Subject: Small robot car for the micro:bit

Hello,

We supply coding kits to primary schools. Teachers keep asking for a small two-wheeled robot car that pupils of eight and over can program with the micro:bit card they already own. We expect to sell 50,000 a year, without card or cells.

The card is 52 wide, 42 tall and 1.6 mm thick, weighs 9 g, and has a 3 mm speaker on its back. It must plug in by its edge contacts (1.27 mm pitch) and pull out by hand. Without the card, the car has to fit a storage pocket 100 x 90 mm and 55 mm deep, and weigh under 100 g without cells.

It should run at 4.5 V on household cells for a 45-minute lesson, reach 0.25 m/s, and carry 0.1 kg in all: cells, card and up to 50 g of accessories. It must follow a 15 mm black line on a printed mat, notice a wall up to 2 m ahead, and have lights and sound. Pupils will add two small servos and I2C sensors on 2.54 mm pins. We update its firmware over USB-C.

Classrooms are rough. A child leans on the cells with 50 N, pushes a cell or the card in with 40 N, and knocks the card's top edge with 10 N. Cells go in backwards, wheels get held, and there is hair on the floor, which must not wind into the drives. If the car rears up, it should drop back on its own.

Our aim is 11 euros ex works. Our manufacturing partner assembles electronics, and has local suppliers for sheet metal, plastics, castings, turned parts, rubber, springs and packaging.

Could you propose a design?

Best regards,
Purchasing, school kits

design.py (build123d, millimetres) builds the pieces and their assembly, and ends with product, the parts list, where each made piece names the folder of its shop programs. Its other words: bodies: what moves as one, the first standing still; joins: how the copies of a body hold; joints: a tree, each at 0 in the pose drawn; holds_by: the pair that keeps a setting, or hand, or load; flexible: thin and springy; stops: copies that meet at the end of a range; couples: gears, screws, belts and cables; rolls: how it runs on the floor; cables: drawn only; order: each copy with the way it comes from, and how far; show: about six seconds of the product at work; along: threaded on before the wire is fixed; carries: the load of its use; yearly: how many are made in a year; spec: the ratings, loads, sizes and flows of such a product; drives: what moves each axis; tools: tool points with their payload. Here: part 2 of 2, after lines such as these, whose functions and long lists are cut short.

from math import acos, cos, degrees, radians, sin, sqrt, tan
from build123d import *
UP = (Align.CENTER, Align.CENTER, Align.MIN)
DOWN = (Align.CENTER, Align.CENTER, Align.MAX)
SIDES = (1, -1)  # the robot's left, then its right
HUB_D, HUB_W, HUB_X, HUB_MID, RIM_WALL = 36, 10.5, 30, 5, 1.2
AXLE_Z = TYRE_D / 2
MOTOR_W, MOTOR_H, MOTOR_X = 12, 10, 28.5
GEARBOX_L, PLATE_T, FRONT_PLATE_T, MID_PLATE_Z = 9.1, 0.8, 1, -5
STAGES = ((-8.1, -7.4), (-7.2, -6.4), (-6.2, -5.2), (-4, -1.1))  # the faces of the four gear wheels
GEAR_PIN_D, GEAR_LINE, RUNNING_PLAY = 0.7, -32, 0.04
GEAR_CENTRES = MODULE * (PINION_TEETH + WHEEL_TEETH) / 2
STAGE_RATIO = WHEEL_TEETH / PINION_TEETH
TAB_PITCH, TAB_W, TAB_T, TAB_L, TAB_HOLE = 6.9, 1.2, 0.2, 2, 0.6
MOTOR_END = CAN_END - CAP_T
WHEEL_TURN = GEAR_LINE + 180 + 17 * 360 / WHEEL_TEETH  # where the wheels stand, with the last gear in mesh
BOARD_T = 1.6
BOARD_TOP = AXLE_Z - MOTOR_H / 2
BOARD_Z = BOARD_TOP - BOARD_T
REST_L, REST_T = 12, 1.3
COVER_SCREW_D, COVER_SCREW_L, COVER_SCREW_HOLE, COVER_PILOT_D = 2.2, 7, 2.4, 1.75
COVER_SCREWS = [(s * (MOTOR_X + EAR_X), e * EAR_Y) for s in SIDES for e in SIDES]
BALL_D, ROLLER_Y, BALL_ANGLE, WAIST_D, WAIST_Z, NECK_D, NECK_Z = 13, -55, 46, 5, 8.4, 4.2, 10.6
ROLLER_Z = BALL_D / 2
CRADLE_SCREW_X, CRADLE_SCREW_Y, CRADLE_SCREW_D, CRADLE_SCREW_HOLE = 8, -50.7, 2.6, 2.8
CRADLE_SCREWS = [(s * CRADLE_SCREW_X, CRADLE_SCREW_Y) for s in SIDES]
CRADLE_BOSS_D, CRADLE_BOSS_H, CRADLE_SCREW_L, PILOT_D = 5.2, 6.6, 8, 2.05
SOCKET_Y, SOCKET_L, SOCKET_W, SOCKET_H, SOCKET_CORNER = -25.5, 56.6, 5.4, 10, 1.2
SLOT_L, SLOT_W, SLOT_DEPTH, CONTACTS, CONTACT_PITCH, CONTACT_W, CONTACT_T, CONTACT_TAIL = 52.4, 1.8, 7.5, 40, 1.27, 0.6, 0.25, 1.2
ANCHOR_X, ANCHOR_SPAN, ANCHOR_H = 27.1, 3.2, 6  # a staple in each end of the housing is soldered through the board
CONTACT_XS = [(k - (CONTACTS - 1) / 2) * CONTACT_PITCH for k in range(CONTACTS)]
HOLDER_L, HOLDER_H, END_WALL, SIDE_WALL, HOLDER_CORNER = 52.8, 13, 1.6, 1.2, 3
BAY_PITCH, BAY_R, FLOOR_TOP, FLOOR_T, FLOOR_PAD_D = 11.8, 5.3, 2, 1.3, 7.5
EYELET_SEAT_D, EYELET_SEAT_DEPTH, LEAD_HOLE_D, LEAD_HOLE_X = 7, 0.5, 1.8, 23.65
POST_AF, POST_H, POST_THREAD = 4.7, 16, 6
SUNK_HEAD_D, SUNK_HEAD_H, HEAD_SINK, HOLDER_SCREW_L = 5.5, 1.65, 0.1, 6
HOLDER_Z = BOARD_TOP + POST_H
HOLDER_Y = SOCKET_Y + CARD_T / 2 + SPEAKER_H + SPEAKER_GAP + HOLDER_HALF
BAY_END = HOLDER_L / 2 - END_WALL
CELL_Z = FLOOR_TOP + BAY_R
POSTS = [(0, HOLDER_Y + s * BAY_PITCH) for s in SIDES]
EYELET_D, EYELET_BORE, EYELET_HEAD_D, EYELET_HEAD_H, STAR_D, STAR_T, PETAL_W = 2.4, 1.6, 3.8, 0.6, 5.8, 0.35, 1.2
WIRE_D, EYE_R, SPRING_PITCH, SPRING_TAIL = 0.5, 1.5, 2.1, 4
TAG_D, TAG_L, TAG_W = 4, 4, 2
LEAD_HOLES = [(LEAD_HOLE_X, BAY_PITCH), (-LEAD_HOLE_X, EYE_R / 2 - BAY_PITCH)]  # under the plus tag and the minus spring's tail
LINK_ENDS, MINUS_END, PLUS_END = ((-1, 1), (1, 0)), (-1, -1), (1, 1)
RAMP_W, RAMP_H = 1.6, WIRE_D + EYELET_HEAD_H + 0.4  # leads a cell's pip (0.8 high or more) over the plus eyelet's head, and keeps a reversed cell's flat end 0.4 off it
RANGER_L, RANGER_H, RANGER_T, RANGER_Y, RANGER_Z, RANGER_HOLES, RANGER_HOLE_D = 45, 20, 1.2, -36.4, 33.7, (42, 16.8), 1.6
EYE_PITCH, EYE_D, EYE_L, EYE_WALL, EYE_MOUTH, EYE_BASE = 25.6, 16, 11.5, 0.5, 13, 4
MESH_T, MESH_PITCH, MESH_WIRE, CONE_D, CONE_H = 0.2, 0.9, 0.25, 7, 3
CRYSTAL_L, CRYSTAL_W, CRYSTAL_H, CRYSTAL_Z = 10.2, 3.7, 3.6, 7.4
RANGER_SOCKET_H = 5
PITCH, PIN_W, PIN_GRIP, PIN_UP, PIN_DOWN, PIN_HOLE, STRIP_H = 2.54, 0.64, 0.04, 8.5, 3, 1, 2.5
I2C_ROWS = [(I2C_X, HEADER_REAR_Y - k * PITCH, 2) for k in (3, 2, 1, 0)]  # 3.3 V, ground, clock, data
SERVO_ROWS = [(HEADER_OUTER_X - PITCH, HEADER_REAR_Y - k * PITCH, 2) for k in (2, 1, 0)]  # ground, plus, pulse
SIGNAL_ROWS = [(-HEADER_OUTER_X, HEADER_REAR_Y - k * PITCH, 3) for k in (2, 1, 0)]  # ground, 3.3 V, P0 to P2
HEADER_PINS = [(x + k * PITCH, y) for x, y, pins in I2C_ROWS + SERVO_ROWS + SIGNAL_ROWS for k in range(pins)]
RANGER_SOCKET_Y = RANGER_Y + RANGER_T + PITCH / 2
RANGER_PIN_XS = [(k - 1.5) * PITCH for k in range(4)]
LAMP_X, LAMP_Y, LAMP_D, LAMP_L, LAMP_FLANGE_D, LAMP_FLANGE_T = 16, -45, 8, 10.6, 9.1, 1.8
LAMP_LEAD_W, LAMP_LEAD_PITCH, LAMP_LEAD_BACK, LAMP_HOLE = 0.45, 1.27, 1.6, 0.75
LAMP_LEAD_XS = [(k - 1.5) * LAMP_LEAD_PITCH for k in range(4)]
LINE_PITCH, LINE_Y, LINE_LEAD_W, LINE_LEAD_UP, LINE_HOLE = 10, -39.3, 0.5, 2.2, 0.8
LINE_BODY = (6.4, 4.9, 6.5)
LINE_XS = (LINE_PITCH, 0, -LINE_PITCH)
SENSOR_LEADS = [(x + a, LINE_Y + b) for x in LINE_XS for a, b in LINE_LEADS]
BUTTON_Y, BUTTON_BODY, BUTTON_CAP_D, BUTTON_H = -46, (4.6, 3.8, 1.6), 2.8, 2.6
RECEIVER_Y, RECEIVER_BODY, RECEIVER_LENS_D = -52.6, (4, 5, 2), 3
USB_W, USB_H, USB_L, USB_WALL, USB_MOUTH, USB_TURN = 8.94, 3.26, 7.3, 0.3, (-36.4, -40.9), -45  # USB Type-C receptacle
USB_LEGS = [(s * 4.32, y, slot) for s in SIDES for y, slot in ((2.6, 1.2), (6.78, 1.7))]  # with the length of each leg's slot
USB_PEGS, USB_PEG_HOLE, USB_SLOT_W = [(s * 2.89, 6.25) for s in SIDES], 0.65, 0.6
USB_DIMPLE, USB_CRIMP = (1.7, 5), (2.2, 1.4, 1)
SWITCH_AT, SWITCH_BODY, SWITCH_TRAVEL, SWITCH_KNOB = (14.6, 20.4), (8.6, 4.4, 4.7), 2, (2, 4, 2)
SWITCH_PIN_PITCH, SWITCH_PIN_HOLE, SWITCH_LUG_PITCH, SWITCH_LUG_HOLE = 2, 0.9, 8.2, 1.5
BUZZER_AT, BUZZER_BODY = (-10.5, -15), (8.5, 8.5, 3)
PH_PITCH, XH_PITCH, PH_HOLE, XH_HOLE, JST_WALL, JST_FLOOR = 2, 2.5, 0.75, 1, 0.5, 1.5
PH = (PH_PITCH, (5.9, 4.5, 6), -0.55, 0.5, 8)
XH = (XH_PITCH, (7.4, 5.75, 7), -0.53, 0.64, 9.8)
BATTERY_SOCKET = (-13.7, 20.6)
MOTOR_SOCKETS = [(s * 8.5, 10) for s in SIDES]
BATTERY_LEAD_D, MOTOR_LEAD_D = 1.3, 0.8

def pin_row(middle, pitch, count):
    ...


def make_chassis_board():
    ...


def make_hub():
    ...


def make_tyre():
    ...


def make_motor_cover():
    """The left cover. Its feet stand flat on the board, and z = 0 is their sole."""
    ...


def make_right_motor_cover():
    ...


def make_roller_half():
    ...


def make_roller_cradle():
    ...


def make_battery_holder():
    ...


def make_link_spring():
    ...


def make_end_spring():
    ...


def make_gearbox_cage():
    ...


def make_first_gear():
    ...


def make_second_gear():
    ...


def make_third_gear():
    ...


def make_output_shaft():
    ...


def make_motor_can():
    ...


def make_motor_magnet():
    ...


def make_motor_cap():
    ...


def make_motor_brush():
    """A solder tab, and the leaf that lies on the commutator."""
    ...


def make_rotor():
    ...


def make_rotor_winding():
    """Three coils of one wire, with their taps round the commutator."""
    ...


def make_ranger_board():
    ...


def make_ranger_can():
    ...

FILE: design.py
def make_ranger_mesh():
    count = int(EYE_MOUTH / MESH_PITCH) + 1
    with BuildPart() as mesh:
        with BuildSketch(Plane.XY.offset(EYE_L - EYE_WALL - MESH_T)):
            Circle(EYE_D / 2 - EYE_WALL)
            with Locations(*[at for at in GridLocations(MESH_PITCH, MESH_PITCH, count, count).local_locations if at.position.length < EYE_MOUTH / 2 + 0.2]):
                Rectangle(MESH_PITCH - MESH_WIRE, MESH_PITCH - MESH_WIRE, mode=Mode.SUBTRACT)
        extrude(amount=MESH_T)
    return mesh.part


def make_ranger_base():
    """The black carrier of the piezo disc, with the sleeve that holds the mesh."""
    with BuildPart() as base:
        Cylinder(EYE_D / 2 - EYE_WALL, EYE_L - EYE_WALL - MESH_T, align=UP)
        with Locations((0, 0, EYE_BASE)):
            Cylinder(EYE_D / 2 - 2 * EYE_WALL, EYE_L, align=UP, mode=Mode.SUBTRACT)
    return base.part


def make_ranger_cone():
    with BuildPart() as cone:
        with BuildSketch(Plane.XZ):
            with Locations((0, EYE_BASE)):
                Polygon((0, 0), (CONE_D / 2 + 0.5, 0), (CONE_D / 2 + 0.5, 0.5), (0.8, 0.5), (0.8, 1.2), (CONE_D / 2, CONE_H), (CONE_D / 2 - 0.3, CONE_H), (0.5, 1.4), (0, 1.4), align=None)
        revolve(axis=Axis.Z)
    return cone.part


def make_ranger_crystal():
    with BuildPart() as crystal:
        Box(CRYSTAL_L + 1.2, CRYSTAL_W + 1, 0.5, align=UP)
        Box(CRYSTAL_L + 2.6, 0.8, 0.3, align=UP)  # its solder tabs
        with BuildSketch():
            SlotOverall(CRYSTAL_L + 1, CRYSTAL_W + 0.9)
        extrude(amount=1)
        with BuildSketch():
            SlotOverall(CRYSTAL_L, CRYSTAL_W)
        extrude(amount=CRYSTAL_H)
        fillet(crystal.edges().group_by(Axis.Z)[-1], 0.4)
    return crystal.part


def make_ranger_chip():  # SOIC-14
    with BuildPart() as chip:
        Box(3.9, 8.7, 1.5, align=DOWN)
        with GridLocations(1, 1.27, 1, 7):
            Box(6, 0.4, 0.6, align=DOWN)
    return chip.part


def make_ranger_pin():
    """A bent header pin; its origin lies on the top of the ranger's socket."""
    rise = STRIP_H + 1.2
    with BuildPart() as pin:
        with Locations((0, 0, rise)):
            Box(PIN_W, PIN_W, rise + RANGER_SOCKET_H - 1, align=DOWN)
            Box(PIN_W, PITCH / 2, PIN_W, align=(Align.CENTER, Align.MAX, Align.MAX))
    return pin.part


# ---------------------------------------------------------------- parts soldered to the board; z = 0 is the board's face

def pin_strip(pins):
    places = [(k * PITCH, 0) for k in range(pins)]
    with BuildPart() as strip:
        with BuildSketch(mode=Mode.PRIVATE) as cell:
            Rectangle(PITCH, PITCH - 0.04)
            chamfer(cell.vertices(), 0.4)
            Rectangle(PIN_W - PIN_GRIP, PIN_W - PIN_GRIP, mode=Mode.SUBTRACT)
        with BuildSketch():
            with Locations(*places):
                add(cell.sketch)
        extrude(amount=STRIP_H)
    return strip.part


def make_header_pin():
    with BuildPart() as pin:
        with Locations((0, 0, -PIN_DOWN)):
            Box(PIN_W, PIN_W, PIN_UP + PIN_DOWN, align=UP)
        chamfer(pin.edges().group_by(Axis.Z)[0] + pin.edges().group_by(Axis.Z)[-1], 0.18)
    return pin.part


def make_ranger_socket():
    with BuildPart() as socket:
        Box(4 * PITCH + 0.4, PITCH - 0.04, RANGER_SOCKET_H, align=UP)
        with Locations(*[(x, 0) for x in RANGER_PIN_XS]):
            Box(PIN_W, 0.3, PIN_DOWN, align=DOWN)
            with Locations((0, 0, RANGER_SOCKET_H)):
                Box(PIN_W - PIN_GRIP, PIN_W - PIN_GRIP, RANGER_SOCKET_H - 0.6, align=DOWN, mode=Mode.SUBTRACT)
    return socket.part


def contact_outline():
    """A card contact seen along the socket: solder tail, stem and nose."""
    stem, top = -SLOT_W / 2 - 0.6, SOCKET_H - 2
    with BuildSketch() as outline:
        Polygon((-SOCKET_W / 2 - CONTACT_TAIL, 0), (stem + CONTACT_T, 0), (stem + CONTACT_T, top - 3), (-SLOT_W / 2 + 0.4, top - 1.2), (stem + CONTACT_T, top), (stem, top),
                (-SLOT_W / 2 + 0.4 - CONTACT_T, top - 1.2), (stem, top - 3), (stem, CONTACT_T), (-SOCKET_W / 2 - CONTACT_TAIL, CONTACT_T), align=None)
    return outline.sketch


def make_card_contact():
    with BuildPart() as contact:
        extrude(Plane.YZ * contact_outline(), CONTACT_W / 2, both=True)
    return contact.part


def make_card_socket():
    with BuildPart() as socket:
        with BuildSketch():
            RectangleRounded(SOCKET_L, SOCKET_W, SOCKET_CORNER)
        extrude(amount=SOCKET_H)
        with Locations((0, 0, SOCKET_H)):
            Box(SLOT_L, SLOT_W, SLOT_DEPTH, align=DOWN, mode=Mode.SUBTRACT)
        chamfer(socket.faces().sort_by(Axis.Z)[-1].inner_wires()[0].edges(), 0.2)
        with Locations(*[Rot(0, 0, turn) * Pos(x, -SLOT_W / 2 + 0.01) for turn in (0, 180) for x in CONTACT_XS]):
            Box(CONTACT_W, 0.61, SOCKET_H - 1.5, align=(Align.CENTER, Align.MAX, Align.MIN), mode=Mode.SUBTRACT)
            Box(CONTACT_W, SOCKET_W, CONTACT_T, align=(Align.CENTER, Align.MAX, Align.MIN), mode=Mode.SUBTRACT)
        with Locations(*[(s * ANCHOR_X, 0) for s in SIDES]):
            add(make_socket_anchor(), mode=Mode.SUBTRACT)
    return socket.part


def make_socket_anchor():
    """A staple of square wire, moulded into the socket's housing."""
    with BuildPart() as anchor:
        with BuildSketch(Plane.YZ):
            with BuildLine():
                FilletPolyline((-ANCHOR_SPAN / 2, -PIN_DOWN), (-ANCHOR_SPAN / 2, ANCHOR_H), (ANCHOR_SPAN / 2, ANCHOR_H), (ANCHOR_SPAN / 2, -PIN_DOWN), radius=PIN_W)
            trace(line_width=PIN_W)
        extrude(amount=PIN_W / 2, both=True)
    return anchor.part


def make_headlight():
    """An 8 mm RGB lamp; z = 0 is the back of its flange."""
    with BuildPart() as lamp:
        Cylinder(LAMP_D / 2, LAMP_L - LAMP_D / 2, align=UP)
        with Locations((0, 0, LAMP_L - LAMP_D / 2)):
            Sphere(LAMP_D / 2, arc_size1=0, align=UP)
        Cylinder(LAMP_FLANGE_D / 2, LAMP_FLANGE_T, align=UP)
    return lamp.part


def make_headlight_lead():
    """Bent down behind the lamp; its origin is its hole in the board."""
    with BuildPart() as lead:
        with BuildSketch(Plane.YZ):
            with BuildLine():
                FilletPolyline((-LAMP_LEAD_BACK, LAMP_FLANGE_D / 2), (0, LAMP_FLANGE_D / 2), (0, -BOARD_T - 1), radius=0.7)
            trace(line_width=LAMP_LEAD_W)
        extrude(amount=LAMP_LEAD_W / 2, both=True)
    return lead.part


def make_line_sensor():
    """A reflective infrared pair that hangs under the board."""
    with BuildPart() as sensor:
        Box(*LINE_BODY, align=DOWN)
        with Locations(*[(s * 1.5, 0, -LINE_BODY[2]) for s in SIDES]):
            Cylinder(1.3, 1.5, align=UP, mode=Mode.SUBTRACT)
            with Locations((0, 0, 1.5)):
                Sphere(1.2)
    return sensor.part


def make_sensor_lead():
    with BuildPart() as lead:
        Box(LINE_LEAD_W, LINE_LEAD_W, BOARD_T + LINE_LEAD_UP, align=UP)
    return lead.part


def make_button():
    with BuildPart() as button:
        Box(*BUTTON_BODY, align=UP)
        chamfer(button.edges().filter_by(Axis.Z), 0.3)
        Cylinder(BUTTON_CAP_D / 2, BUTTON_H, align=UP)
        fillet(button.edges().group_by(Axis.Z)[-1], 0.3)
        Box(BUTTON_BODY[0] + 1.6, 1.2, 0.3, align=UP)
    return button.part


def make_receiver():
    with BuildPart() as receiver:
        Box(*RECEIVER_BODY, align=UP)
        with Locations((0, 0, RECEIVER_BODY[2])):
            Sphere(RECEIVER_LENS_D / 2)
        with GridLocations(1, PITCH, 1, 2):
            Box(RECEIVER_BODY[0] + 2.8, 0.5, 0.3, align=UP)
    return receiver.part


def make_usb_shell():
    """Its mouth lies at y = 0 and faces -y."""
    with BuildPart() as shell:
        with BuildSketch(Plane.XZ):
            with Locations((0, USB_H / 2)):
                RectangleRounded(USB_W, USB_H, 1.3)
                RectangleRounded(USB_W - 2 * USB_WALL, USB_H - 2 * USB_WALL, 1.3 - USB_WALL, mode=Mode.SUBTRACT)
        extrude(amount=-USB_L)
        for x, y, slot in USB_LEGS:
            with Locations((x, y, USB_H / 2)):
                Box(USB_WALL, slot - 0.6, USB_H / 2 + 1.2, align=DOWN)
        with Locations(*USB_PEGS):
            Cylinder(USB_PEG_HOLE / 2, 3 * USB_WALL, mode=Mode.SUBTRACT)
        # Two dimples that stop the plug, and two crimps that hold the tongue
        with Locations(*[(s * USB_DIMPLE[0], USB_DIMPLE[1], USB_H + USB_WALL) for s in SIDES]):
            Sphere(1.7 * USB_WALL, mode=Mode.SUBTRACT)
        with Locations(*[(s * USB_CRIMP[0], USB_L - USB_WALL, USB_H) for s in SIDES]):
            Box(*USB_CRIMP[1:], USB_WALL, align=(Align.CENTER, Align.MAX, Align.CENTER), mode=Mode.SUBTRACT)
    return shell.part


def make_usb_tongue():
    with BuildPart() as tongue:
        with BuildSketch(Plane.XZ.offset(-USB_L)):
            with Locations((0, USB_H / 2)):
                RectangleRounded(USB_W - 2 * USB_WALL + PIN_GRIP, USB_H - 2 * USB_WALL + PIN_GRIP, 1.3 - USB_WALL)
        extrude(amount=1.1)
        with Locations((0, USB_L, USB_H / 2)):
            Box(6.7, USB_L - 1.4, 0.7, align=(Align.CENTER, Align.MAX, Align.CENTER))
        with Locations(*[(x, y, USB_H / 2) for x, y in USB_PEGS]):
            Cylinder(USB_PEG_HOLE / 2 - 0.07, USB_H / 2 + 0.7, align=DOWN)
    return tongue.part


def make_switch_body():
    with BuildPart() as body:
        Box(*SWITCH_BODY, align=UP)
        with Locations((0, 0, SWITCH_BODY[2] / 2)):
            Box(SWITCH_KNOB[0] + 2 + SWITCH_TRAVEL, 2.1, 3.1, mode=Mode.SUBTRACT)
            Box(SWITCH_KNOB[0] + SWITCH_TRAVEL + 0.2, SWITCH_BODY[1], SWITCH_KNOB[2] + 0.1, align=(Align.CENTER, Align.MIN, Align.CENTER), mode=Mode.SUBTRACT)
        with GridLocations(SWITCH_PIN_PITCH, 1, 3, 1):
            Box(0.5, 0.3, PIN_DOWN, align=DOWN)
        with GridLocations(SWITCH_LUG_PITCH, 1, 2, 1):  # the frame's lugs
            Box(0.4, 1.2, PIN_DOWN, align=DOWN)
    return body.part


def make_switch_slider():
    with BuildPart() as slider:
        Box(SWITCH_KNOB[0] + 2, 2, 3)
        Box(SWITCH_KNOB[0], SWITCH_BODY[1] / 2 + SWITCH_KNOB[1], SWITCH_KNOB[2], align=(Align.CENTER, Align.MIN, Align.CENTER))
    return slider.part


def make_buzzer():
    with BuildPart() as buzzer:
        Box(*BUZZER_BODY, align=UP)
        chamfer(buzzer.edges().filter_by(Axis.Z), 1)
        with Locations((0, 0, BUZZER_BODY[2])):
            Hole(0.8, 1)
    return buzzer.part


def jst_socket(pitch, body, offset, pin_w, _):
    with BuildPart() as socket:
        with Locations((0, offset)):
            Box(*body, align=UP)
        with Locations((0, offset, JST_FLOOR)):
            Box(body[0] - 2 * JST_WALL, body[1] - 2 * JST_WALL, body[2], align=UP, mode=Mode.SUBTRACT)
            Box(1.2, body[1], body[2], align=(Align.CENTER, Align.MIN, Align.MIN), mode=Mode.SUBTRACT)  # the keyway
        with Locations(*[(s * pitch / 2, 0, -PIN_DOWN) for s in SIDES]):
            Box(pin_w, pin_w, PIN_DOWN + body[2] - 1, align=UP)
    return socket.part


def jst_plug(pitch, body, offset, pin_w, top):
    with BuildPart() as plug:
        with Locations((0, offset, JST_FLOOR)):
            Box(body[0] - 2 * JST_WALL, body[1] - 2 * JST_WALL, top - JST_FLOOR, align=UP)
            Box(1, body[1] / 2, top - JST_FLOOR, align=(Align.CENTER, Align.MIN, Align.MIN))
        with Locations((0, offset, top)):
            Box(body[0], body[1] - 2 * JST_WALL, 0.8, align=DOWN)
        with Locations(*[(s * pitch / 2, 0) for s in SIDES]):
            Box(pin_w - PIN_GRIP, pin_w - PIN_GRIP, body[2] - 0.8, align=UP, mode=Mode.SUBTRACT)
    return plug.part


def make_lead_socket():
    return jst_socket(*PH)


def make_lead_plug():
    return jst_plug(*PH)


def make_battery_socket():
    return jst_socket(*XH)


def make_battery_plug():
    return jst_plug(*XH)


# ---------------------------------------------------------------- fastenings

def make_eyelet():
    """As clinched; z = 0 is the inside of the holder's wall, and the head bears on a wire or tag."""
    outside = EYELET_SEAT_DEPTH - END_WALL
    with BuildPart() as eyelet:
        with Locations((0, 0, WIRE_D)):
            Cylinder(EYELET_HEAD_D / 2, EYELET_HEAD_H, align=UP)
            Cylinder(EYELET_D / 2, WIRE_D - outside + STAR_T, align=DOWN)
        fillet(eyelet.edges().group_by(Axis.Z)[-1], 0.4)
        with BuildSketch(Plane.XY.offset(outside)):
            with PolarLocations(0, 3, 30):
                SlotOverall(STAR_D, PETAL_W)
        extrude(amount=-STAR_T)
        Hole(EYELET_BORE / 2)
    return eyelet.part


def make_solder_tag():
    with BuildPart() as tag:
        with BuildSketch():
            Circle(TAG_D / 2)
            Rectangle(TAG_L, TAG_W, align=(Align.MAX, Align.CENTER))
            Circle(EYELET_D / 2 + 0.05, mode=Mode.SUBTRACT)
        extrude(amount=WIRE_D)
    return tag.part


def make_post():
    with BuildPart() as post:
        with BuildSketch():
            RegularPolygon(POST_AF / 2, 6, major_radius=False)
        extrude(amount=POST_H)
        with Locations(Pos(0, 0, POST_H), Rot(180, 0, 0)):
            CounterSinkHole(1.5, 1.7, POST_THREAD + 1, 90)
    return post.part


def cross_recess(span, depth):
    with BuildPart() as recess:
        Cone(span / 6, span / 2, depth, align=DOWN)
        with BuildSketch():
            Rectangle(span, span / 4.5)
            Rectangle(span / 4.5, span)
        extrude(amount=-depth, mode=Mode.INTERSECT)
    return recess.part


def pan_screw(d, length, head_d, head_h):
    with BuildPart() as screw:
        with BuildSketch(Plane.XZ):
            with BuildLine():
                Polyline((0.3 * head_d, head_h), (0, head_h), (0, -length), (0.38 * d, -length), (d / 2, 0.12 * d - length), (d / 2, 0), (head_d / 2, 0), (head_d / 2, 0.42 * head_h))
                RadiusArc((head_d / 2, 0.42 * head_h), (0.3 * head_d, head_h), -0.8 * head_h)
            make_face()
        revolve(axis=Axis.Z)
        with Locations((0, 0, head_h)):
            add(cross_recess(0.58 * head_d, 0.75 * head_h), mode=Mode.SUBTRACT)
    return screw.part


def make_cover_screw():
    return pan_screw(COVER_SCREW_D, COVER_SCREW_L, 3.9, 1.5)


def make_post_screw():
    return pan_screw(3, 6, 5.6, 2.4)


def make_cradle_screw():
    return pan_screw(CRADLE_SCREW_D, CRADLE_SCREW_L, 4.9, 2)


def make_holder_screw():
    with BuildPart() as screw:
        with BuildSketch(Plane.XZ):
            Polygon((0, 0), (0, -HOLDER_SCREW_L), (1.2, -HOLDER_SCREW_L), (1.5, 0.3 - HOLDER_SCREW_L), (1.5, 0.1 - SUNK_HEAD_H), (SUNK_HEAD_D / 2, -0.3), (SUNK_HEAD_D / 2, 0), align=None)
        revolve(axis=Axis.Z)
        add(cross_recess(3.2, 1.7), mode=Mode.SUBTRACT)
    return screw.part


# ---------------------------------------------------------------- places

def on_board(x, y):
    return Pos(x, y, BOARD_TOP)


def on_end_wall(side, bay, x_dir=(0, 1, 0)):
    """Inside the holder's end wall, facing along a bay (-1 front, 0 middle, 1 rear)."""
    return Plane(origin=(side * BAY_END, HOLDER_Y + bay * BAY_PITCH, HOLDER_Z + CELL_Z), x_dir=x_dir, z_dir=(-side, 0, 0)).location


MOTORS = [Rot(0, 0, 90 - 90 * s) * Plane(origin=(MOTOR_X, 0, AXLE_Z), x_dir=(0, 1, 0), z_dir=(1, 0, 0)).location for s in SIDES]
GEAR_LINES = [motor * Rot(0, 0, GEAR_LINE) for motor in MOTORS]
SHAFTS = [motor * Rot(0, 0, WHEEL_TURN) for motor in MOTORS]
RANGER = Plane.XZ.location * Pos(0, RANGER_Z, -RANGER_Y)
RANGER_EYES = [RANGER * Pos(s * EYE_PITCH / 2, 0) for s in SIDES]
USB = on_board(*USB_MOUTH) * Rot(0, 0, USB_TURN)
ROLLER = Pos(0, ROLLER_Y, ROLLER_Z)
EYELET_ENDS = [(side, bay) for side in SIDES for bay in (-1, 0, 1)]

if __name__ == "__main__":
    hub, tyre, half, link, eyelet = make_hub(), make_tyre(), make_roller_half(), make_link_spring(), make_eyelet()
    cage, can, cap, magnet, brush = make_gearbox_cage(), make_motor_can(), make_motor_cap(), make_motor_magnet(), make_motor_brush()
    rotor, winding, shaft = make_rotor(), make_rotor_winding(), make_output_shaft()
    first_gear, second_gear, third_gear = make_first_gear(), make_second_gear(), make_third_gear()
    eye, mesh, base, cone, chip, ranger_pin = make_ranger_can(), make_ranger_mesh(), make_ranger_base(), make_ranger_cone(), make_ranger_chip(), make_ranger_pin()
    two_way, three_way, header_pin, contact = pin_strip(2), pin_strip(3), make_header_pin(), make_card_contact()
    lamp, lamp_lead, sensor, sensor_lead = make_headlight(), make_headlight_lead(), make_line_sensor(), make_sensor_lead()
    lead_socket, lead_plug, post, anchor = make_lead_socket(), make_lead_plug(), make_post(), make_socket_anchor()
    cover_screw, post_screw, cradle_screw, holder_screw = make_cover_screw(), make_post_screw(), make_cradle_screw(), make_holder_screw()
    assembly = Compound(children=[
        Pos(0, 0, BOARD_Z) * make_chassis_board(),  # Chassis board-1
        *[at * Pos(0, 0, HUB_X - MOTOR_X) * hub for at in SHAFTS],  # Hub
        *[at * Pos(0, 0, HUB_X + HUB_MID - MOTOR_X) * tyre for at in SHAFTS],  # Tyre
        *[at * cage for at in MOTORS],  # Gearbox cage
        *[at * can for at in MOTORS],  # Motor can
        *[at * cap for at in MOTORS],  # Motor cap
        *[at * Rot(0, 0, turn) * magnet for at in MOTORS for turn in (0, 180)],  # Motor magnet
        *[at * Rot(0, 0, turn) * brush for at in MOTORS for turn in (0, 180)],  # Motor brush
        *[at * rotor for at in GEAR_LINES],  # Rotor
        *[at * winding for at in GEAR_LINES],  # Rotor winding
        *[at * Pos(-GEAR_CENTRES, 0) * Rot(0, 0, 180) * first_gear for at in GEAR_LINES],  # First gear
        *[at * second_gear for at in GEAR_LINES],  # Second gear
        *[at * Pos(GEAR_CENTRES, 0) * third_gear for at in GEAR_LINES],  # Third gear
        *[at * shaft for at in SHAFTS],  # Output shaft
        on_board(MOTOR_X, 0) * make_motor_cover(),  # Motor cover-1
        on_board(-MOTOR_X, 0) * make_right_motor_cover(),  # Right motor cover-1
        *[Pos(x, y, BOARD_Z) * Rot(180, 0, 0) * cover_screw for x, y in COVER_SCREWS],  # Cover screw
        ROLLER * make_roller_cradle(),  # Roller cradle-1
        *[ROLLER * Rot(0, 90, 0) * turn * half for turn in (Rot(0, 0, 0), Rot(180, 0, 0))],  # Roller half
        *[on_board(*at) * cradle_screw for at in CRADLE_SCREWS],  # Cradle screw
        *[on_board(*at) * post for at in POSTS],  # Post
        *[Pos(x, y, BOARD_Z) * Rot(180, 0, 0) * post_screw for x, y in POSTS],  # Post screw
        Pos(0, HOLDER_Y, HOLDER_Z) * make_battery_holder(),  # Battery holder-1
        *[Pos(x, y, HOLDER_Z + FLOOR_TOP - HEAD_SINK) * holder_screw for x, y in POSTS],  # Holder screw
        *[on_end_wall(*end) * link for end in LINK_ENDS],  # Link spring
        on_end_wall(*MINUS_END, (0, 0, 1)) * make_end_spring(),  # End spring-1
        on_end_wall(*PLUS_END, (0, 0, 1)) * make_solder_tag(),  # Solder tag-1
        *[on_end_wall(*end) * eyelet for end in EYELET_ENDS],  # Eyelet
        on_board(0, SOCKET_Y) * make_card_socket(),  # Card socket-1
        *[on_board(x, SOCKET_Y) * Rot(0, 0, turn) * contact for turn in (0, 180) for x in CONTACT_XS],  # Card contact
        *[on_board(s * ANCHOR_X, SOCKET_Y) * anchor for s in SIDES],  # Socket anchor
        on_board(0, RANGER_SOCKET_Y) * make_ranger_socket(),  # Ranger socket-1
        RANGER * make_ranger_board(),  # Ranger board-1
        *[at * eye for at in RANGER_EYES],  # Ranger can
        *[at * Rot(0, 0, 45) * mesh for at in RANGER_EYES],  # Ranger mesh
        *[at * base for at in RANGER_EYES],  # Ranger base
        *[at * cone for at in RANGER_EYES],  # Ranger cone
        RANGER * Pos(0, CRYSTAL_Z) * make_ranger_crystal(),  # Ranger crystal-1
        *[RANGER * Pos(k * 16, 1, -RANGER_T) * chip for k in (-1, 0, 1)],  # Ranger chip
        Pos(RANGER_PIN_XS[0], RANGER_SOCKET_Y, BOARD_TOP + RANGER_SOCKET_H) * pin_strip(4),  # Ranger strip-1
        *[Pos(x, RANGER_SOCKET_Y, BOARD_TOP + RANGER_SOCKET_H) * ranger_pin for x in RANGER_PIN_XS],  # Ranger pin
        *[on_board(*row[:2]) * two_way for row in (I2C_ROWS[0], SERVO_ROWS[1])],  # Red two-way strip
        *[on_board(*row[:2]) * two_way for row in (I2C_ROWS[1], SERVO_ROWS[0])],  # Black two-way strip
        *[on_board(*row[:2]) * two_way for row in (I2C_ROWS[3], SERVO_ROWS[2])],  # Green two-way strip
        on_board(*I2C_ROWS[2][:2]) * two_way,  # Blue two-way strip-1
        on_board(*SIGNAL_ROWS[0][:2]) * three_way,  # Black three-way strip-1
        on_board(*SIGNAL_ROWS[1][:2]) * three_way,  # Red three-way strip-1
        on_board(*SIGNAL_ROWS[2][:2]) * three_way,  # Green three-way strip-1
        *[on_board(*at) * header_pin for at in HEADER_PINS],  # Header pin
        *[Pos(s * LAMP_X, LAMP_Y, BOARD_TOP + LAMP_FLANGE_D / 2) * Rot(90, 0, 0) * lamp for s in SIDES],  # Headlight
        *[on_board(s * LAMP_X + x, LAMP_Y + LAMP_LEAD_BACK) * lamp_lead for s in SIDES for x in LAMP_LEAD_XS],  # Headlight lead
        *[Pos(x, LINE_Y, BOARD_Z) * sensor for x in LINE_XS],  # Line sensor
        *[Pos(x, y, BOARD_Z) * sensor_lead for x, y in SENSOR_LEADS],  # Sensor lead
        on_board(0, BUTTON_Y) * make_button(),  # Button-1
        on_board(0, RECEIVER_Y) * make_receiver(),  # Infrared receiver-1
        USB * make_usb_shell(),  # USB shell-1
        USB * make_usb_tongue(),  # USB tongue-1
        on_board(*SWITCH_AT) * make_switch_body(),  # Power switch-1
        on_board(*SWITCH_AT) * Pos(-SWITCH_TRAVEL / 2, 0, SWITCH_BODY[2] / 2) * make_switch_slider(),  # Switch slider-1
        on_board(*BUZZER_AT) * make_buzzer(),  # Buzzer-1
        *[on_board(*at) * lead_socket for at in MOTOR_SOCKETS],  # Lead socket
        *[on_board(*at) * lead_plug for at in MOTOR_SOCKETS],  # Lead plug
        on_board(*BATTERY_SOCKET) * make_battery_socket(),  # Battery socket-1
        on_board(*BATTERY_SOCKET) * make_battery_plug(),  # Battery plug-1
    ])


def copies(name, count):
    return [f"{name}-{k + 1}" for k in range(count)]


def bought(name, finish, material, grams, **more):
    return {"bought": name, "finish": finish, "material": material, "grams": grams, **more}


def drive_train(n, side):
    """The bodies, hinges and gear pairs of one gearmotor, from the wheel back to the rotor."""
    line = GEAR_LINES[n - 1]
    names = [f"{side} {name}" for name in ("wheel", "third gear", "second gear", "first gear", "rotor")]
    gears = [f"{name}-{n}" for name in ("Output shaft", "Third gear", "Second gear", "First gear", "Rotor")]
    bodies = {name: [gear] for name, gear in zip(names, gears)}
    bodies[names[0]] += [f"Hub-{n}", f"Tyre-{n}"]
    bodies[names[-1]] += [f"Rotor winding-{n}"]
    joints = [{"name": name, "type": "hinge", "on": "chassis", "moves": name, "at": list((line * Pos(offset * GEAR_CENTRES, 0, z)).position), "axis": [1, 0, 0]}
              for name, offset, z in zip(names, (0, 1, 0, -1, 0), (0, STAGES[2][1], STAGES[1][1], STAGES[0][1], -GEARBOX_L))]
    couples = [{"follows": names[k + 1], "drive": names[k], "ratio": -STAGE_RATIO, "between": [gears[k + 1], gears[k]]} for k in range(4)]
    return bodies, joints, couples


def lead(d, colour, way):
    return {"d": d, "finish": f"{colour} plastic", "through": [["chassis", list(at), list(Vector(heading).normalized())] for at, heading in way]}


LEFT, RIGHT = drive_train(1, "left"), drive_train(2, "right")
GEARMOTOR = "N20 gearmotor 4.5 V, 0.5 A stalled, 150:1 spur gearbox, 133 rpm"
HC_SR04 = "ultrasonic ranger HC-SR04, 5 V 15 mA"
CARD_SOCKET = "micro:bit edge connector, upright, 2 x 40 contacts at 1.27 mm, with through-hole board locks"
HEADER = "pin header 2.54 mm, 3 A"
LAMP = "RGB LED 8 mm, diffused, common anode, 20 mA"
LINE_SENSOR = "reflective infrared sensor ITR20001/T"
USB_SOCKET = "USB-C socket TYPE-C-31-M-12, 16 pins, USB 2.0"
SLIDE_SWITCH = "slide switch OS102011MA1Q, SPDT, right angle, 12 V 0.1 A"
RED, BLACK, GREEN, BLUE = "#e2414b plastic", "#161618 plastic", "#9db957 plastic", "#2f6fd0 plastic"
STRIPS = ["Red two-way strip-1", "Black two-way strip-1", "Blue two-way strip-1", "Green two-way strip-1", "Black two-way strip-2", "Red two-way strip-2", "Green two-way strip-2",
          "Black three-way strip-1", "Red three-way strip-1", "Green three-way strip-1"]  # in the order of the rows
PIN_STRIPS = [strip for strip, (_, _, pins) in zip(STRIPS, I2C_ROWS + SERVO_ROWS + SIGNAL_ROWS) for _ in range(pins)]
RANGER_COPIES = ["Ranger board-1", "Ranger crystal-1", "Ranger strip-1", *copies("Ranger chip", 3), *copies("Ranger pin", 4),
                 *[f"Ranger {part}-{n}" for part in ("can", "mesh", "base", "cone") for n in (1, 2)]]
MOTOR_COPIES = [[*(f"{part}-{n}" for part in ("Gearbox cage", "Motor can", "Motor cap", "Rotor", "Rotor winding", "First gear", "Second gear", "Third gear", "Output shaft")),
                 *(f"{part}-{k}" for part in ("Motor magnet", "Motor brush") for k in (2 * n - 1, 2 * n))] for n in (1, 2)]
COVERS = ["Motor cover-1", "Right motor cover-1"]
SOCKET_METAL = [*copies("Card contact", 2 * CONTACTS), *copies("Socket anchor", 2)]
SOLDERED = [*SOCKET_METAL, *copies("Header pin", len(HEADER_PINS)), *copies("Headlight lead", 8), *copies("Sensor lead", 12), *copies("Lead socket", 2),
            "Battery socket-1", "Ranger socket-1", "Button-1", "Infrared receiver-1", "USB shell-1", "Power switch-1", "Buzzer-1"]
# Each of the holder's contacts, with the places of the eyelets that clinch it
HOLDER_CONTACTS = [*((link, [(side, bay), (side, bay - 1)]) for link, (side, bay) in zip(copies("Link spring", 2), LINK_ENDS)), ("End spring-1", [MINUS_END]), ("Solder tag-1", [PLUS_END])]
PLUG_Z, BATTERY_PLUG_Z = BOARD_TOP + PH[-1], BOARD_TOP + XH[-1]
TAB_X = MOTOR_X + MOTOR_END - TAB_L
ABOVE, BELOW = [0, 0, 1], [0, 0, -1]
UNDER_HOLDER, TERMINAL_Z = HOLDER_Z - 3, HOLDER_Z + CELL_Z - TAG_L + 0.6
PLUS_Y, MINUS_Y = (HOLDER_Y + y for _, y in LEAD_HOLES)
PLUS_X, MINUS_X = (x for x, _ in pin_row(BATTERY_SOCKET, XH_PITCH, 2))
TO_TAIL, LEAD_Z, LEAD_BEND = (0, 1, 0), HOLDER_Z - 1.9, 4.2

BATTERY_LEADS = [  # they loop behind the card socket, and go back over the right motor to the tail, where the plug is in the open
    lead(BATTERY_LEAD_D, "#c2142f", [
        ((LEAD_HOLE_X, PLUS_Y, TERMINAL_Z), BELOW), ((LEAD_HOLE_X, PLUS_Y, HOLDER_Z + 1), BELOW), ((LEAD_HOLE_X, PLUS_Y - 4.5, UNDER_HOLDER - 0.3), (0, -1, 0)),
        ((LEAD_HOLE_X, -REST_L / 2, UNDER_HOLDER), (0, -1, 0)), ((25, -11, UNDER_HOLDER + 0.6), (0, -1, -0.1)), ((24.5, -18, 27.2), (-0.3, -0.8, -0.5)), ((18, -21, 25.4), (-1, 0, 0)), ((-5, -20.5, 27), (-1, 0.1, 0.1)),
        ((PLUS_X, -10, LEAD_Z - 0.6), (0, 1, 0.1)), ((PLUS_X, BATTERY_SOCKET[1] - LEAD_BEND, LEAD_Z), TO_TAIL), ((PLUS_X, BATTERY_SOCKET[1], BATTERY_PLUG_Z), BELOW)]),
    lead(BATTERY_LEAD_D, "black", [
        ((-LEAD_HOLE_X, MINUS_Y, TERMINAL_Z), BELOW), ((-LEAD_HOLE_X, MINUS_Y, HOLDER_Z + 1), BELOW), ((-19.5, MINUS_Y + 2, UNDER_HOLDER - 2.2), (0.85, 0.4, -0.3)),
        ((-12, -9.5, UNDER_HOLDER - 3), (1, 0, 0)), ((17, -9.5, UNDER_HOLDER + 1), (1, 0, 0)), ((22.5, -15, UNDER_HOLDER + 0.5), (0, -1, -0.1)), ((16, -20.3, 28.3), (-1, 0, -0.1)),
        ((-4, -18.6, 29), (-1, 0.1, 0.05)), ((MINUS_X, -10, LEAD_Z - 0.3), (0, 1, 0.05)), ((MINUS_X, BATTERY_SOCKET[1] - LEAD_BEND, LEAD_Z), TO_TAIL), ((MINUS_X, BATTERY_SOCKET[1], BATTERY_PLUG_Z), BELOW)]),
]
MOTOR_LEADS = [  # red from each motor's plus tab to pin 1 of its socket
    lead(MOTOR_LEAD_D, "#c2142f" if e == s else "black", [
        ((s * (TAB_X + 0.6), e * TAB_PITCH / 2, AXLE_Z + TAB_W / 2), ABOVE), ((s * (TAB_X + 0.6), e * TAB_PITCH / 2, 25), ABOVE),
        (((s * (TAB_X + 0.6) + x - s * e * PH_PITCH / 2) / 2, (e * TAB_PITCH / 2 + y) / 2, 29.8 - e), (s * (5.5 - e), y - e * TAB_PITCH / 2, 0)), ((x - s * e * PH_PITCH / 2, y, PLUG_Z), BELOW)])
    for s, (x, y) in zip(SIDES, MOTOR_SOCKETS) for e in SIDES]

product = {
    "name": "Micro:bit two-wheeled classroom robot car",
    "yearly": 50000,
    "pieces": {
        "Chassis board": {"folder": "chassis_board", "material": "FR4", "finish": "#141416 plastic"},
        "Hub": {"folder": "hub", "material": "ABS", "finish": "#f4f4f4 plastic"},
        "Tyre": {"folder": "tyre", "material": "rubber NR", "finish": "black rubber"},
        "Motor cover": {"folder": "motor_cover", "material": "ABS", "finish": BLACK},
        "Right motor cover": {"folder": "right_motor_cover", "material": "ABS", "finish": BLACK},
        "Roller cradle": {"folder": "roller_cradle", "material": "acetal (POM)", "finish": "#f4f4f2 plastic"},
        "Roller half": {"folder": "roller_half", "material": "ABS", "finish": "#f4f4f2 plastic"},
        "Battery holder": {"folder": "battery_holder", "material": "PP", "finish": BLACK},
        "Link spring": {"folder": "link_spring", "material": "spring steel", "finish": "nickel", "flexible": True},
        "End spring": {"folder": "end_spring", "material": "spring steel", "finish": "nickel", "flexible": True},
        "Gearbox cage": bought(GEARMOTOR, "brass", "brass", 2.6),
        "Motor can": bought(GEARMOTOR, "zinc steel", "steel", 2.1),
        "Motor cap": bought(GEARMOTOR, BLACK, "PA6", 0.2),
        "Motor magnet": bought(GEARMOTOR, "dark grey paint", "ferrite", 0.55),
        "Motor brush": bought(GEARMOTOR, "tin", "phosphor bronze", 0.014),
        "Rotor": bought(GEARMOTOR, "steel", "steel", 1.3),
        "Rotor winding": bought(GEARMOTOR, "copper", "copper", 0.75),
        "First gear": bought(GEARMOTOR, "steel", "steel", 0.12),
        "Second gear": bought(GEARMOTOR, "steel", "steel", 0.14),
        "Third gear": bought(GEARMOTOR, "steel", "steel", 0.2),
        "Output shaft": bought(GEARMOTOR, "steel", "steel", 1),
        "Cover screw": bought("pan head thread-forming screw for plastics 2.2 x 7, blunt end", "zinc steel", "steel", 0.26,
                              threads=[{"male": True, "d": COVER_SCREW_D, "pitch": -0.98, "from": [0, 0, 0], "to": [0, 0, -COVER_SCREW_L]}]),
        "Cradle screw": bought("pan head thread-forming screw for plastics 2.6 x 8, blunt end", "zinc steel", "steel", 0.45,
                               threads=[{"male": True, "d": CRADLE_SCREW_D, "pitch": -1.1, "from": [0, 0, 0], "to": [0, 0, -CRADLE_SCREW_L]}]),
        # The M3 screws carry a nylon locking patch
        "Post screw": {"bought": "ISO7045 M3x6"},
        "Holder screw": bought("ISO 7046 countersunk cross-recess screw M3 x 6", "zinc steel", "steel", 0.35,
                               threads=[{"male": True, "d": 3, "pitch": 0.5, "from": [0, 0, -SUNK_HEAD_H], "to": [0, 0, -HOLDER_SCREW_L]}]),
        "Post": bought("hexagon spacer M3 x 16, female-female", "brass", "brass", 1.8,
                       threads=[{"male": False, "d": 3, "pitch": 0.5, "from": [0, 0, a], "to": [0, 0, b]} for a, b in ((0, POST_THREAD), (POST_H, POST_H - POST_THREAD))]),
        "Eyelet": bought("contact eyelet 2.4 x 4, nickel-plated, star-clinched", "nickel", "brass C260", 0.1, set=True),
        "Solder tag": bought("solder tag 2.5 mm, tinned", "tin", "brass C260", 0.06),
        "Card socket": bought(CARD_SOCKET, "#2a2a2e plastic", "PBT-GF30", 3),
        "Card contact": bought(CARD_SOCKET, "tin", "phosphor bronze", 0.014),
        "Socket anchor": bought(CARD_SOCKET, "tin", "brass", 0.07),
        "Ranger socket": bought("female header 1 x 4, 2.54 mm, 5 mm high", BLACK, "PBT-GF30", 0.2),
        "Ranger board": bought(HC_SR04, "#1c4497 paint", "FR4", 2.2),
        "Ranger can": bought(HC_SR04, "aluminium", "aluminium", 0.8),
        "Ranger mesh": bought(HC_SR04, "blackened steel", "steel", 0.1),
        "Ranger base": bought(HC_SR04, BLACK, "PBT", 1),
        "Ranger cone": bought(HC_SR04, "aluminium", "aluminium", 0.2),
        "Ranger crystal": bought(HC_SR04, "nickel", "steel", 0.5),
        "Ranger chip": bought(HC_SR04, BLACK, "epoxy", 0.13),
        "Ranger strip": bought(HC_SR04, BLACK, "PBT-GF30", 0.08),
        "Ranger pin": bought(HC_SR04, "tin", "brass", 0.03),
        **{strip[:-2]: bought(HEADER, {"Red": RED, "Black": BLACK, "Green": GREEN, "Blue": BLUE}[strip.split()[0]], "PBT-GF30", 0.05) for strip in STRIPS},
        "Header pin": bought(HEADER, "#d9cda8 nickel", "brass", 0.04),
        "Headlight": bought(LAMP, "#e2dde3 plastic", "epoxy", 0.55),
        "Headlight lead": bought(LAMP, "tin", "steel", 0.015),
        "Line sensor": bought(LINE_SENSOR, BLACK, "PC", 0.22),
        "Sensor lead": bought(LINE_SENSOR, "tin", "steel", 0.01),
        "Button": bought("tactile push button 4 x 4.6, surface mount", "#efecdc plastic", "PA6", 0.06),
        "Infrared receiver": bought("infrared receiver IRM-H638T, 38 kHz, 3.3 V", "#0c0c10 plastic", "epoxy", 0.08),
        "USB shell": bought(USB_SOCKET, "stainless steel", "stainless steel 304", 0.45),
        "USB tongue": bought(USB_SOCKET, BLACK, "PA6", 0.1),
        "Power switch": bought(SLIDE_SWITCH, "nickel", "steel", 0.4),
        "Switch slider": bought(SLIDE_SWITCH, BLACK, "PA6", 0.05),
        "Buzzer": bought("magnetic buzzer 8.5 x 8.5 x 3, 5 V 80 mA, 32 ohm", BLACK, "PPS-GF40", 0.4),
        "Lead socket": bought("JST PH socket B2B-PH-K, 2 A", "#ece8dc plastic", "PA6", 0.12),
        "Lead plug": bought("JST PH plug PHR-2 with crimp contacts, 2 A", "#ece8dc plastic", "PA6", 0.1),
        "Battery socket": bought("JST XH socket B2B-XH-A, 3 A", "#ece8dc plastic", "PA6", 0.22),
        "Battery plug": bought("JST XH plug XHP-2 with crimp contacts, 3 A", "#ece8dc plastic", "PA6", 0.2),
    },
    "bodies": {"chassis": ["Chassis board-1"], **LEFT[0], **RIGHT[0], "roller": copies("Roller half", 2), "slider": ["Switch slider-1"]},
    "joins": [
        *[[copy, "Chassis board-1", "solder"] for copy in SOLDERED],
        *[[f"Hub-{n}", f"Output shaft-{n}", "press"] for n in (1, 2)],
        *[[f"Hub-{n}", f"Tyre-{n}", "press"] for n in (1, 2)],  # stretched over the ridge
        *[[cover, "Chassis board-1", "press"] for cover in COVERS],  # the peg, until the screws are in
        *[[f"{pair} plug-{n}", f"{pair} socket-{n}", "press"] for pair, n in (("Lead", 1), ("Lead", 2), ("Battery", 1))],  # plugged in, and held by a friction latch
        *[[pin, "Ranger socket-1", "press"] for pin in copies("Ranger pin", 4)],  # plugged into spring contacts
        *[[eyelet, "Battery holder-1", "stake"] for eyelet in copies("Eyelet", 6)],
        *[[pin, strip, "press"] for pin, strip in zip(copies("Header pin", len(HEADER_PINS)), PIN_STRIPS)],
        ["USB tongue-1", "USB shell-1", "crimp"],
        ["Roller half-1", "Roller half-2", "weld"],  # ultrasonic
    ],
    "joints": [
        *LEFT[1], *RIGHT[1],
        {"name": "roller", "type": "hinge", "on": "chassis", "moves": "roller", "at": [0, ROLLER_Y, ROLLER_Z], "axis": [1, 0, 0]},
        {"name": "power", "type": "slide", "on": "chassis", "moves": "slider", "at": [*SWITCH_AT, BOARD_TOP + SWITCH_BODY[2] / 2], "axis": [1, 0, 0], "range": [0, SWITCH_TRAVEL],
         "holds_by": ["Switch slider-1", "Power switch-1"]},
    ],
    "stops": [{"joint": "power", "at": at, "between": ["Switch slider-1", "Power switch-1"]} for at in (0, SWITCH_TRAVEL)],
    "couples": LEFT[2] + RIGHT[2],
    "drives": [{"joint": f"{side} wheel", "by": [f"Motor can-{n}", f"Rotor-{n}"], "rated": 0.02, "peak": 0.07, "speed": 800, "brake": False} for n, side in ((1, "left"), (2, "right"))],
    "rolls": {"along": [0, -1, 0], "wheels": [["left wheel", "Tyre-1"], ["right wheel", "Tyre-2"], ["roller", "Roller half-1", "Roller half-2"]]},
    "carries": [{"on": ["Battery holder-1"], "newtons": 50}],  # a child's hand leans on it
    "tools": [{"on": "Chassis board-1", "at": [0, HOLDER_Y, HOLDER_Z + CELL_Z], "payload_kg": 0.1}],  # cells, card and accessories, an estimate
    # Cells: 4.5 V by the red and black leads (22 AWG) to J1 (3 A), a resettable fuse that holds 2 A, and two P-channel transistors back to back (4 A), which also block reversed cells.
    #   The slide switch is the stop: it carries only their gates' 0.04 mA, and they cut the cells off. USB alone feeds the 5 V and 3.3 V rails, never the motors or servos.
    #   The car runs on 0.5 A. All loads at their peaks add up to 2.7 A at 4.5 V; behind the 1 ohm of cells, springs, fuse and transistors they draw 1.9 A.
    # VM: 4.5 V, for the DRV8833 bridge (1.5 A a channel), the buzzer (0.08 A), the ground lights (0.2 A), the servo ports and the step-up converter (0.2 A).
    #   Left motor, 0.5 A stalled: bridge B, J2, two leads of 28 AWG. Right motor: bridge A, J3, likewise. There are no brakes or encoders.
    #   Servo ports, 0.6 A each stalled: from VM through a resettable fuse that holds 0.75 A and trips at 1.5 A. A short across their pins draws over 2.2 A even from used cells, and trips it.
    # 5 V, 0.15 A, from the MT3608 step-up converter or from USB, each behind a resettable fuse of 0.5 A: 3.3 V regulator and ranger (J5; trigger P13, echo P14).
    #   A USBLC6 array under the socket clamps discharges on the USB pair and on VBUS
    #   The converter works down to 2 V and the bridge drops out at 2.6 V, so the card runs on when stalled motors and servos pull VM down.
    # 3.3 V, 0.13 A, from the AP2112: helper processor, headlights, line and light sensors (processor inputs), infrared receiver (P16), and the card behind a diode, so that its own USB feeds nothing back.
    #   P0, P1 and P2 go to the signal header with no load on them; a slide switch under the tail gives P0 to the buzzer's transistor (1 Mohm).
    "cables": [*BATTERY_LEADS, *MOTOR_LEADS],
    "order": [
        {"put": ["Chassis board-1"]},
        {"put": ["Button-1", "Infrared receiver-1", "Buzzer-1"], "from": ABOVE, "travel": 10},
        {"put": ["USB shell-1", "USB tongue-1"], "from": ABOVE, "travel": 10},
        {"put": ["Card socket-1", *SOCKET_METAL], "from": ABOVE, "travel": 15},
        {"put": [*copies("Line sensor", 3), *copies("Sensor lead", 12)], "from": BELOW, "travel": 15},
        {"put": [*STRIPS, *copies("Header pin", len(HEADER_PINS))], "from": ABOVE, "travel": 15},
        {"put": [*copies("Headlight", 2), *copies("Headlight lead", 8)], "from": ABOVE, "travel": 15},
        {"put": ["Power switch-1", "Switch slider-1"], "from": ABOVE, "travel": 15},
        {"put": ["Ranger socket-1", "Battery socket-1", *copies("Lead socket", 2)], "from": ABOVE, "travel": 15},
        *[step for cover, parts, side in zip(COVERS, MOTOR_COPIES, ("left", "right")) for step in (
            {"group": f"{side} drive", "steps": [{"put": [cover]}, {"put": parts, "from": BELOW, "travel": 25}]},
            {"put": [f"@{side} drive"], "from": ABOVE, "travel": 25})],
        {"put": copies("Cover screw", 4), "from": BELOW, "travel": 15},
        {"put": copies("Lead plug", 2), "from": ABOVE, "travel": 15},
        {"put": ["Roller cradle-1"], "from": BELOW, "travel": 15},
        {"put": copies("Cradle screw", 2), "from": ABOVE, "travel": 15},
        {"group": "roller", "steps": [{"put": ["Roller half-1"]}, {"put": ["Roller half-2"], "from": [-1, 0, 0], "travel": 10}]},
        {"put": ["@roller"], "from": BELOW, "travel": 20},
        {"put": copies("Post", 2), "from": ABOVE, "travel": 20},
        {"put": copies("Post screw", 2), "from": BELOW, "travel": 15},
        {"group": "holder", "steps": [
            {"put": ["Battery holder-1"]},
            *[step for contact, ends in HOLDER_CONTACTS for step in (
                {"put": [contact], "path": [[-ends[0][0] * (RAMP_H + 0.1), 0, 0], [0, 0, 15]]},
                {"put": [f"Eyelet-{EYELET_ENDS.index(end) + 1}" for end in ends], "from": [-ends[0][0], 0, 0], "travel": 16})]]},
        {"put": ["@holder"], "from": ABOVE, "travel": 20},
        {"put": copies("Holder screw", 2), "from": ABOVE, "travel": 20},
        {"put": ["Battery plug-1"], "from": ABOVE, "travel": 15},
        *[step for n, s in zip((1, 2), SIDES) for step in (
            {"group": f"wheel {n}", "steps": [{"put": [f"Hub-{n}"]}, {"put": [f"Tyre-{n}"], "from": [s, 0, 0], "travel": 12}]},
            {"put": [f"@wheel {n}"], "from": [s, 0, 0], "travel": 15})],
        {"put": RANGER_COPIES, "from": ABOVE, "travel": 20},
    ],
    "show": [{"move": {"power": SWITCH_TRAVEL}, "seconds": 0.5}, {"light": True, "seconds": 0.5}, {"move": {"roll": 400}, "seconds": 2.5}, {"move": {"roll": 0}, "seconds": 2.5}],
    "spec": {"grams": 87, "size": [81, 88.1, 45.5], "volts": 4.5,
             "loads": [{"on": "Battery holder-1", "newtons": 40, "way": BELOW, "at": [BAY_END - 3, HOLDER_Y, HOLDER_Z + FLOOR_TOP]},  # a thumb presses a cell in
                       {"on": "Card socket-1", "newtons": 40, "way": BELOW, "at": [0, SOCKET_Y, BOARD_TOP + SOCKET_H]},  # the card is pushed in
                       {"on": "Card socket-1", "newtons": 45, "way": [0, -1, 0], "at": [0, SOCKET_Y, BOARD_TOP + SOCKET_H]}]},  # as 10 N on the card's top edge
}
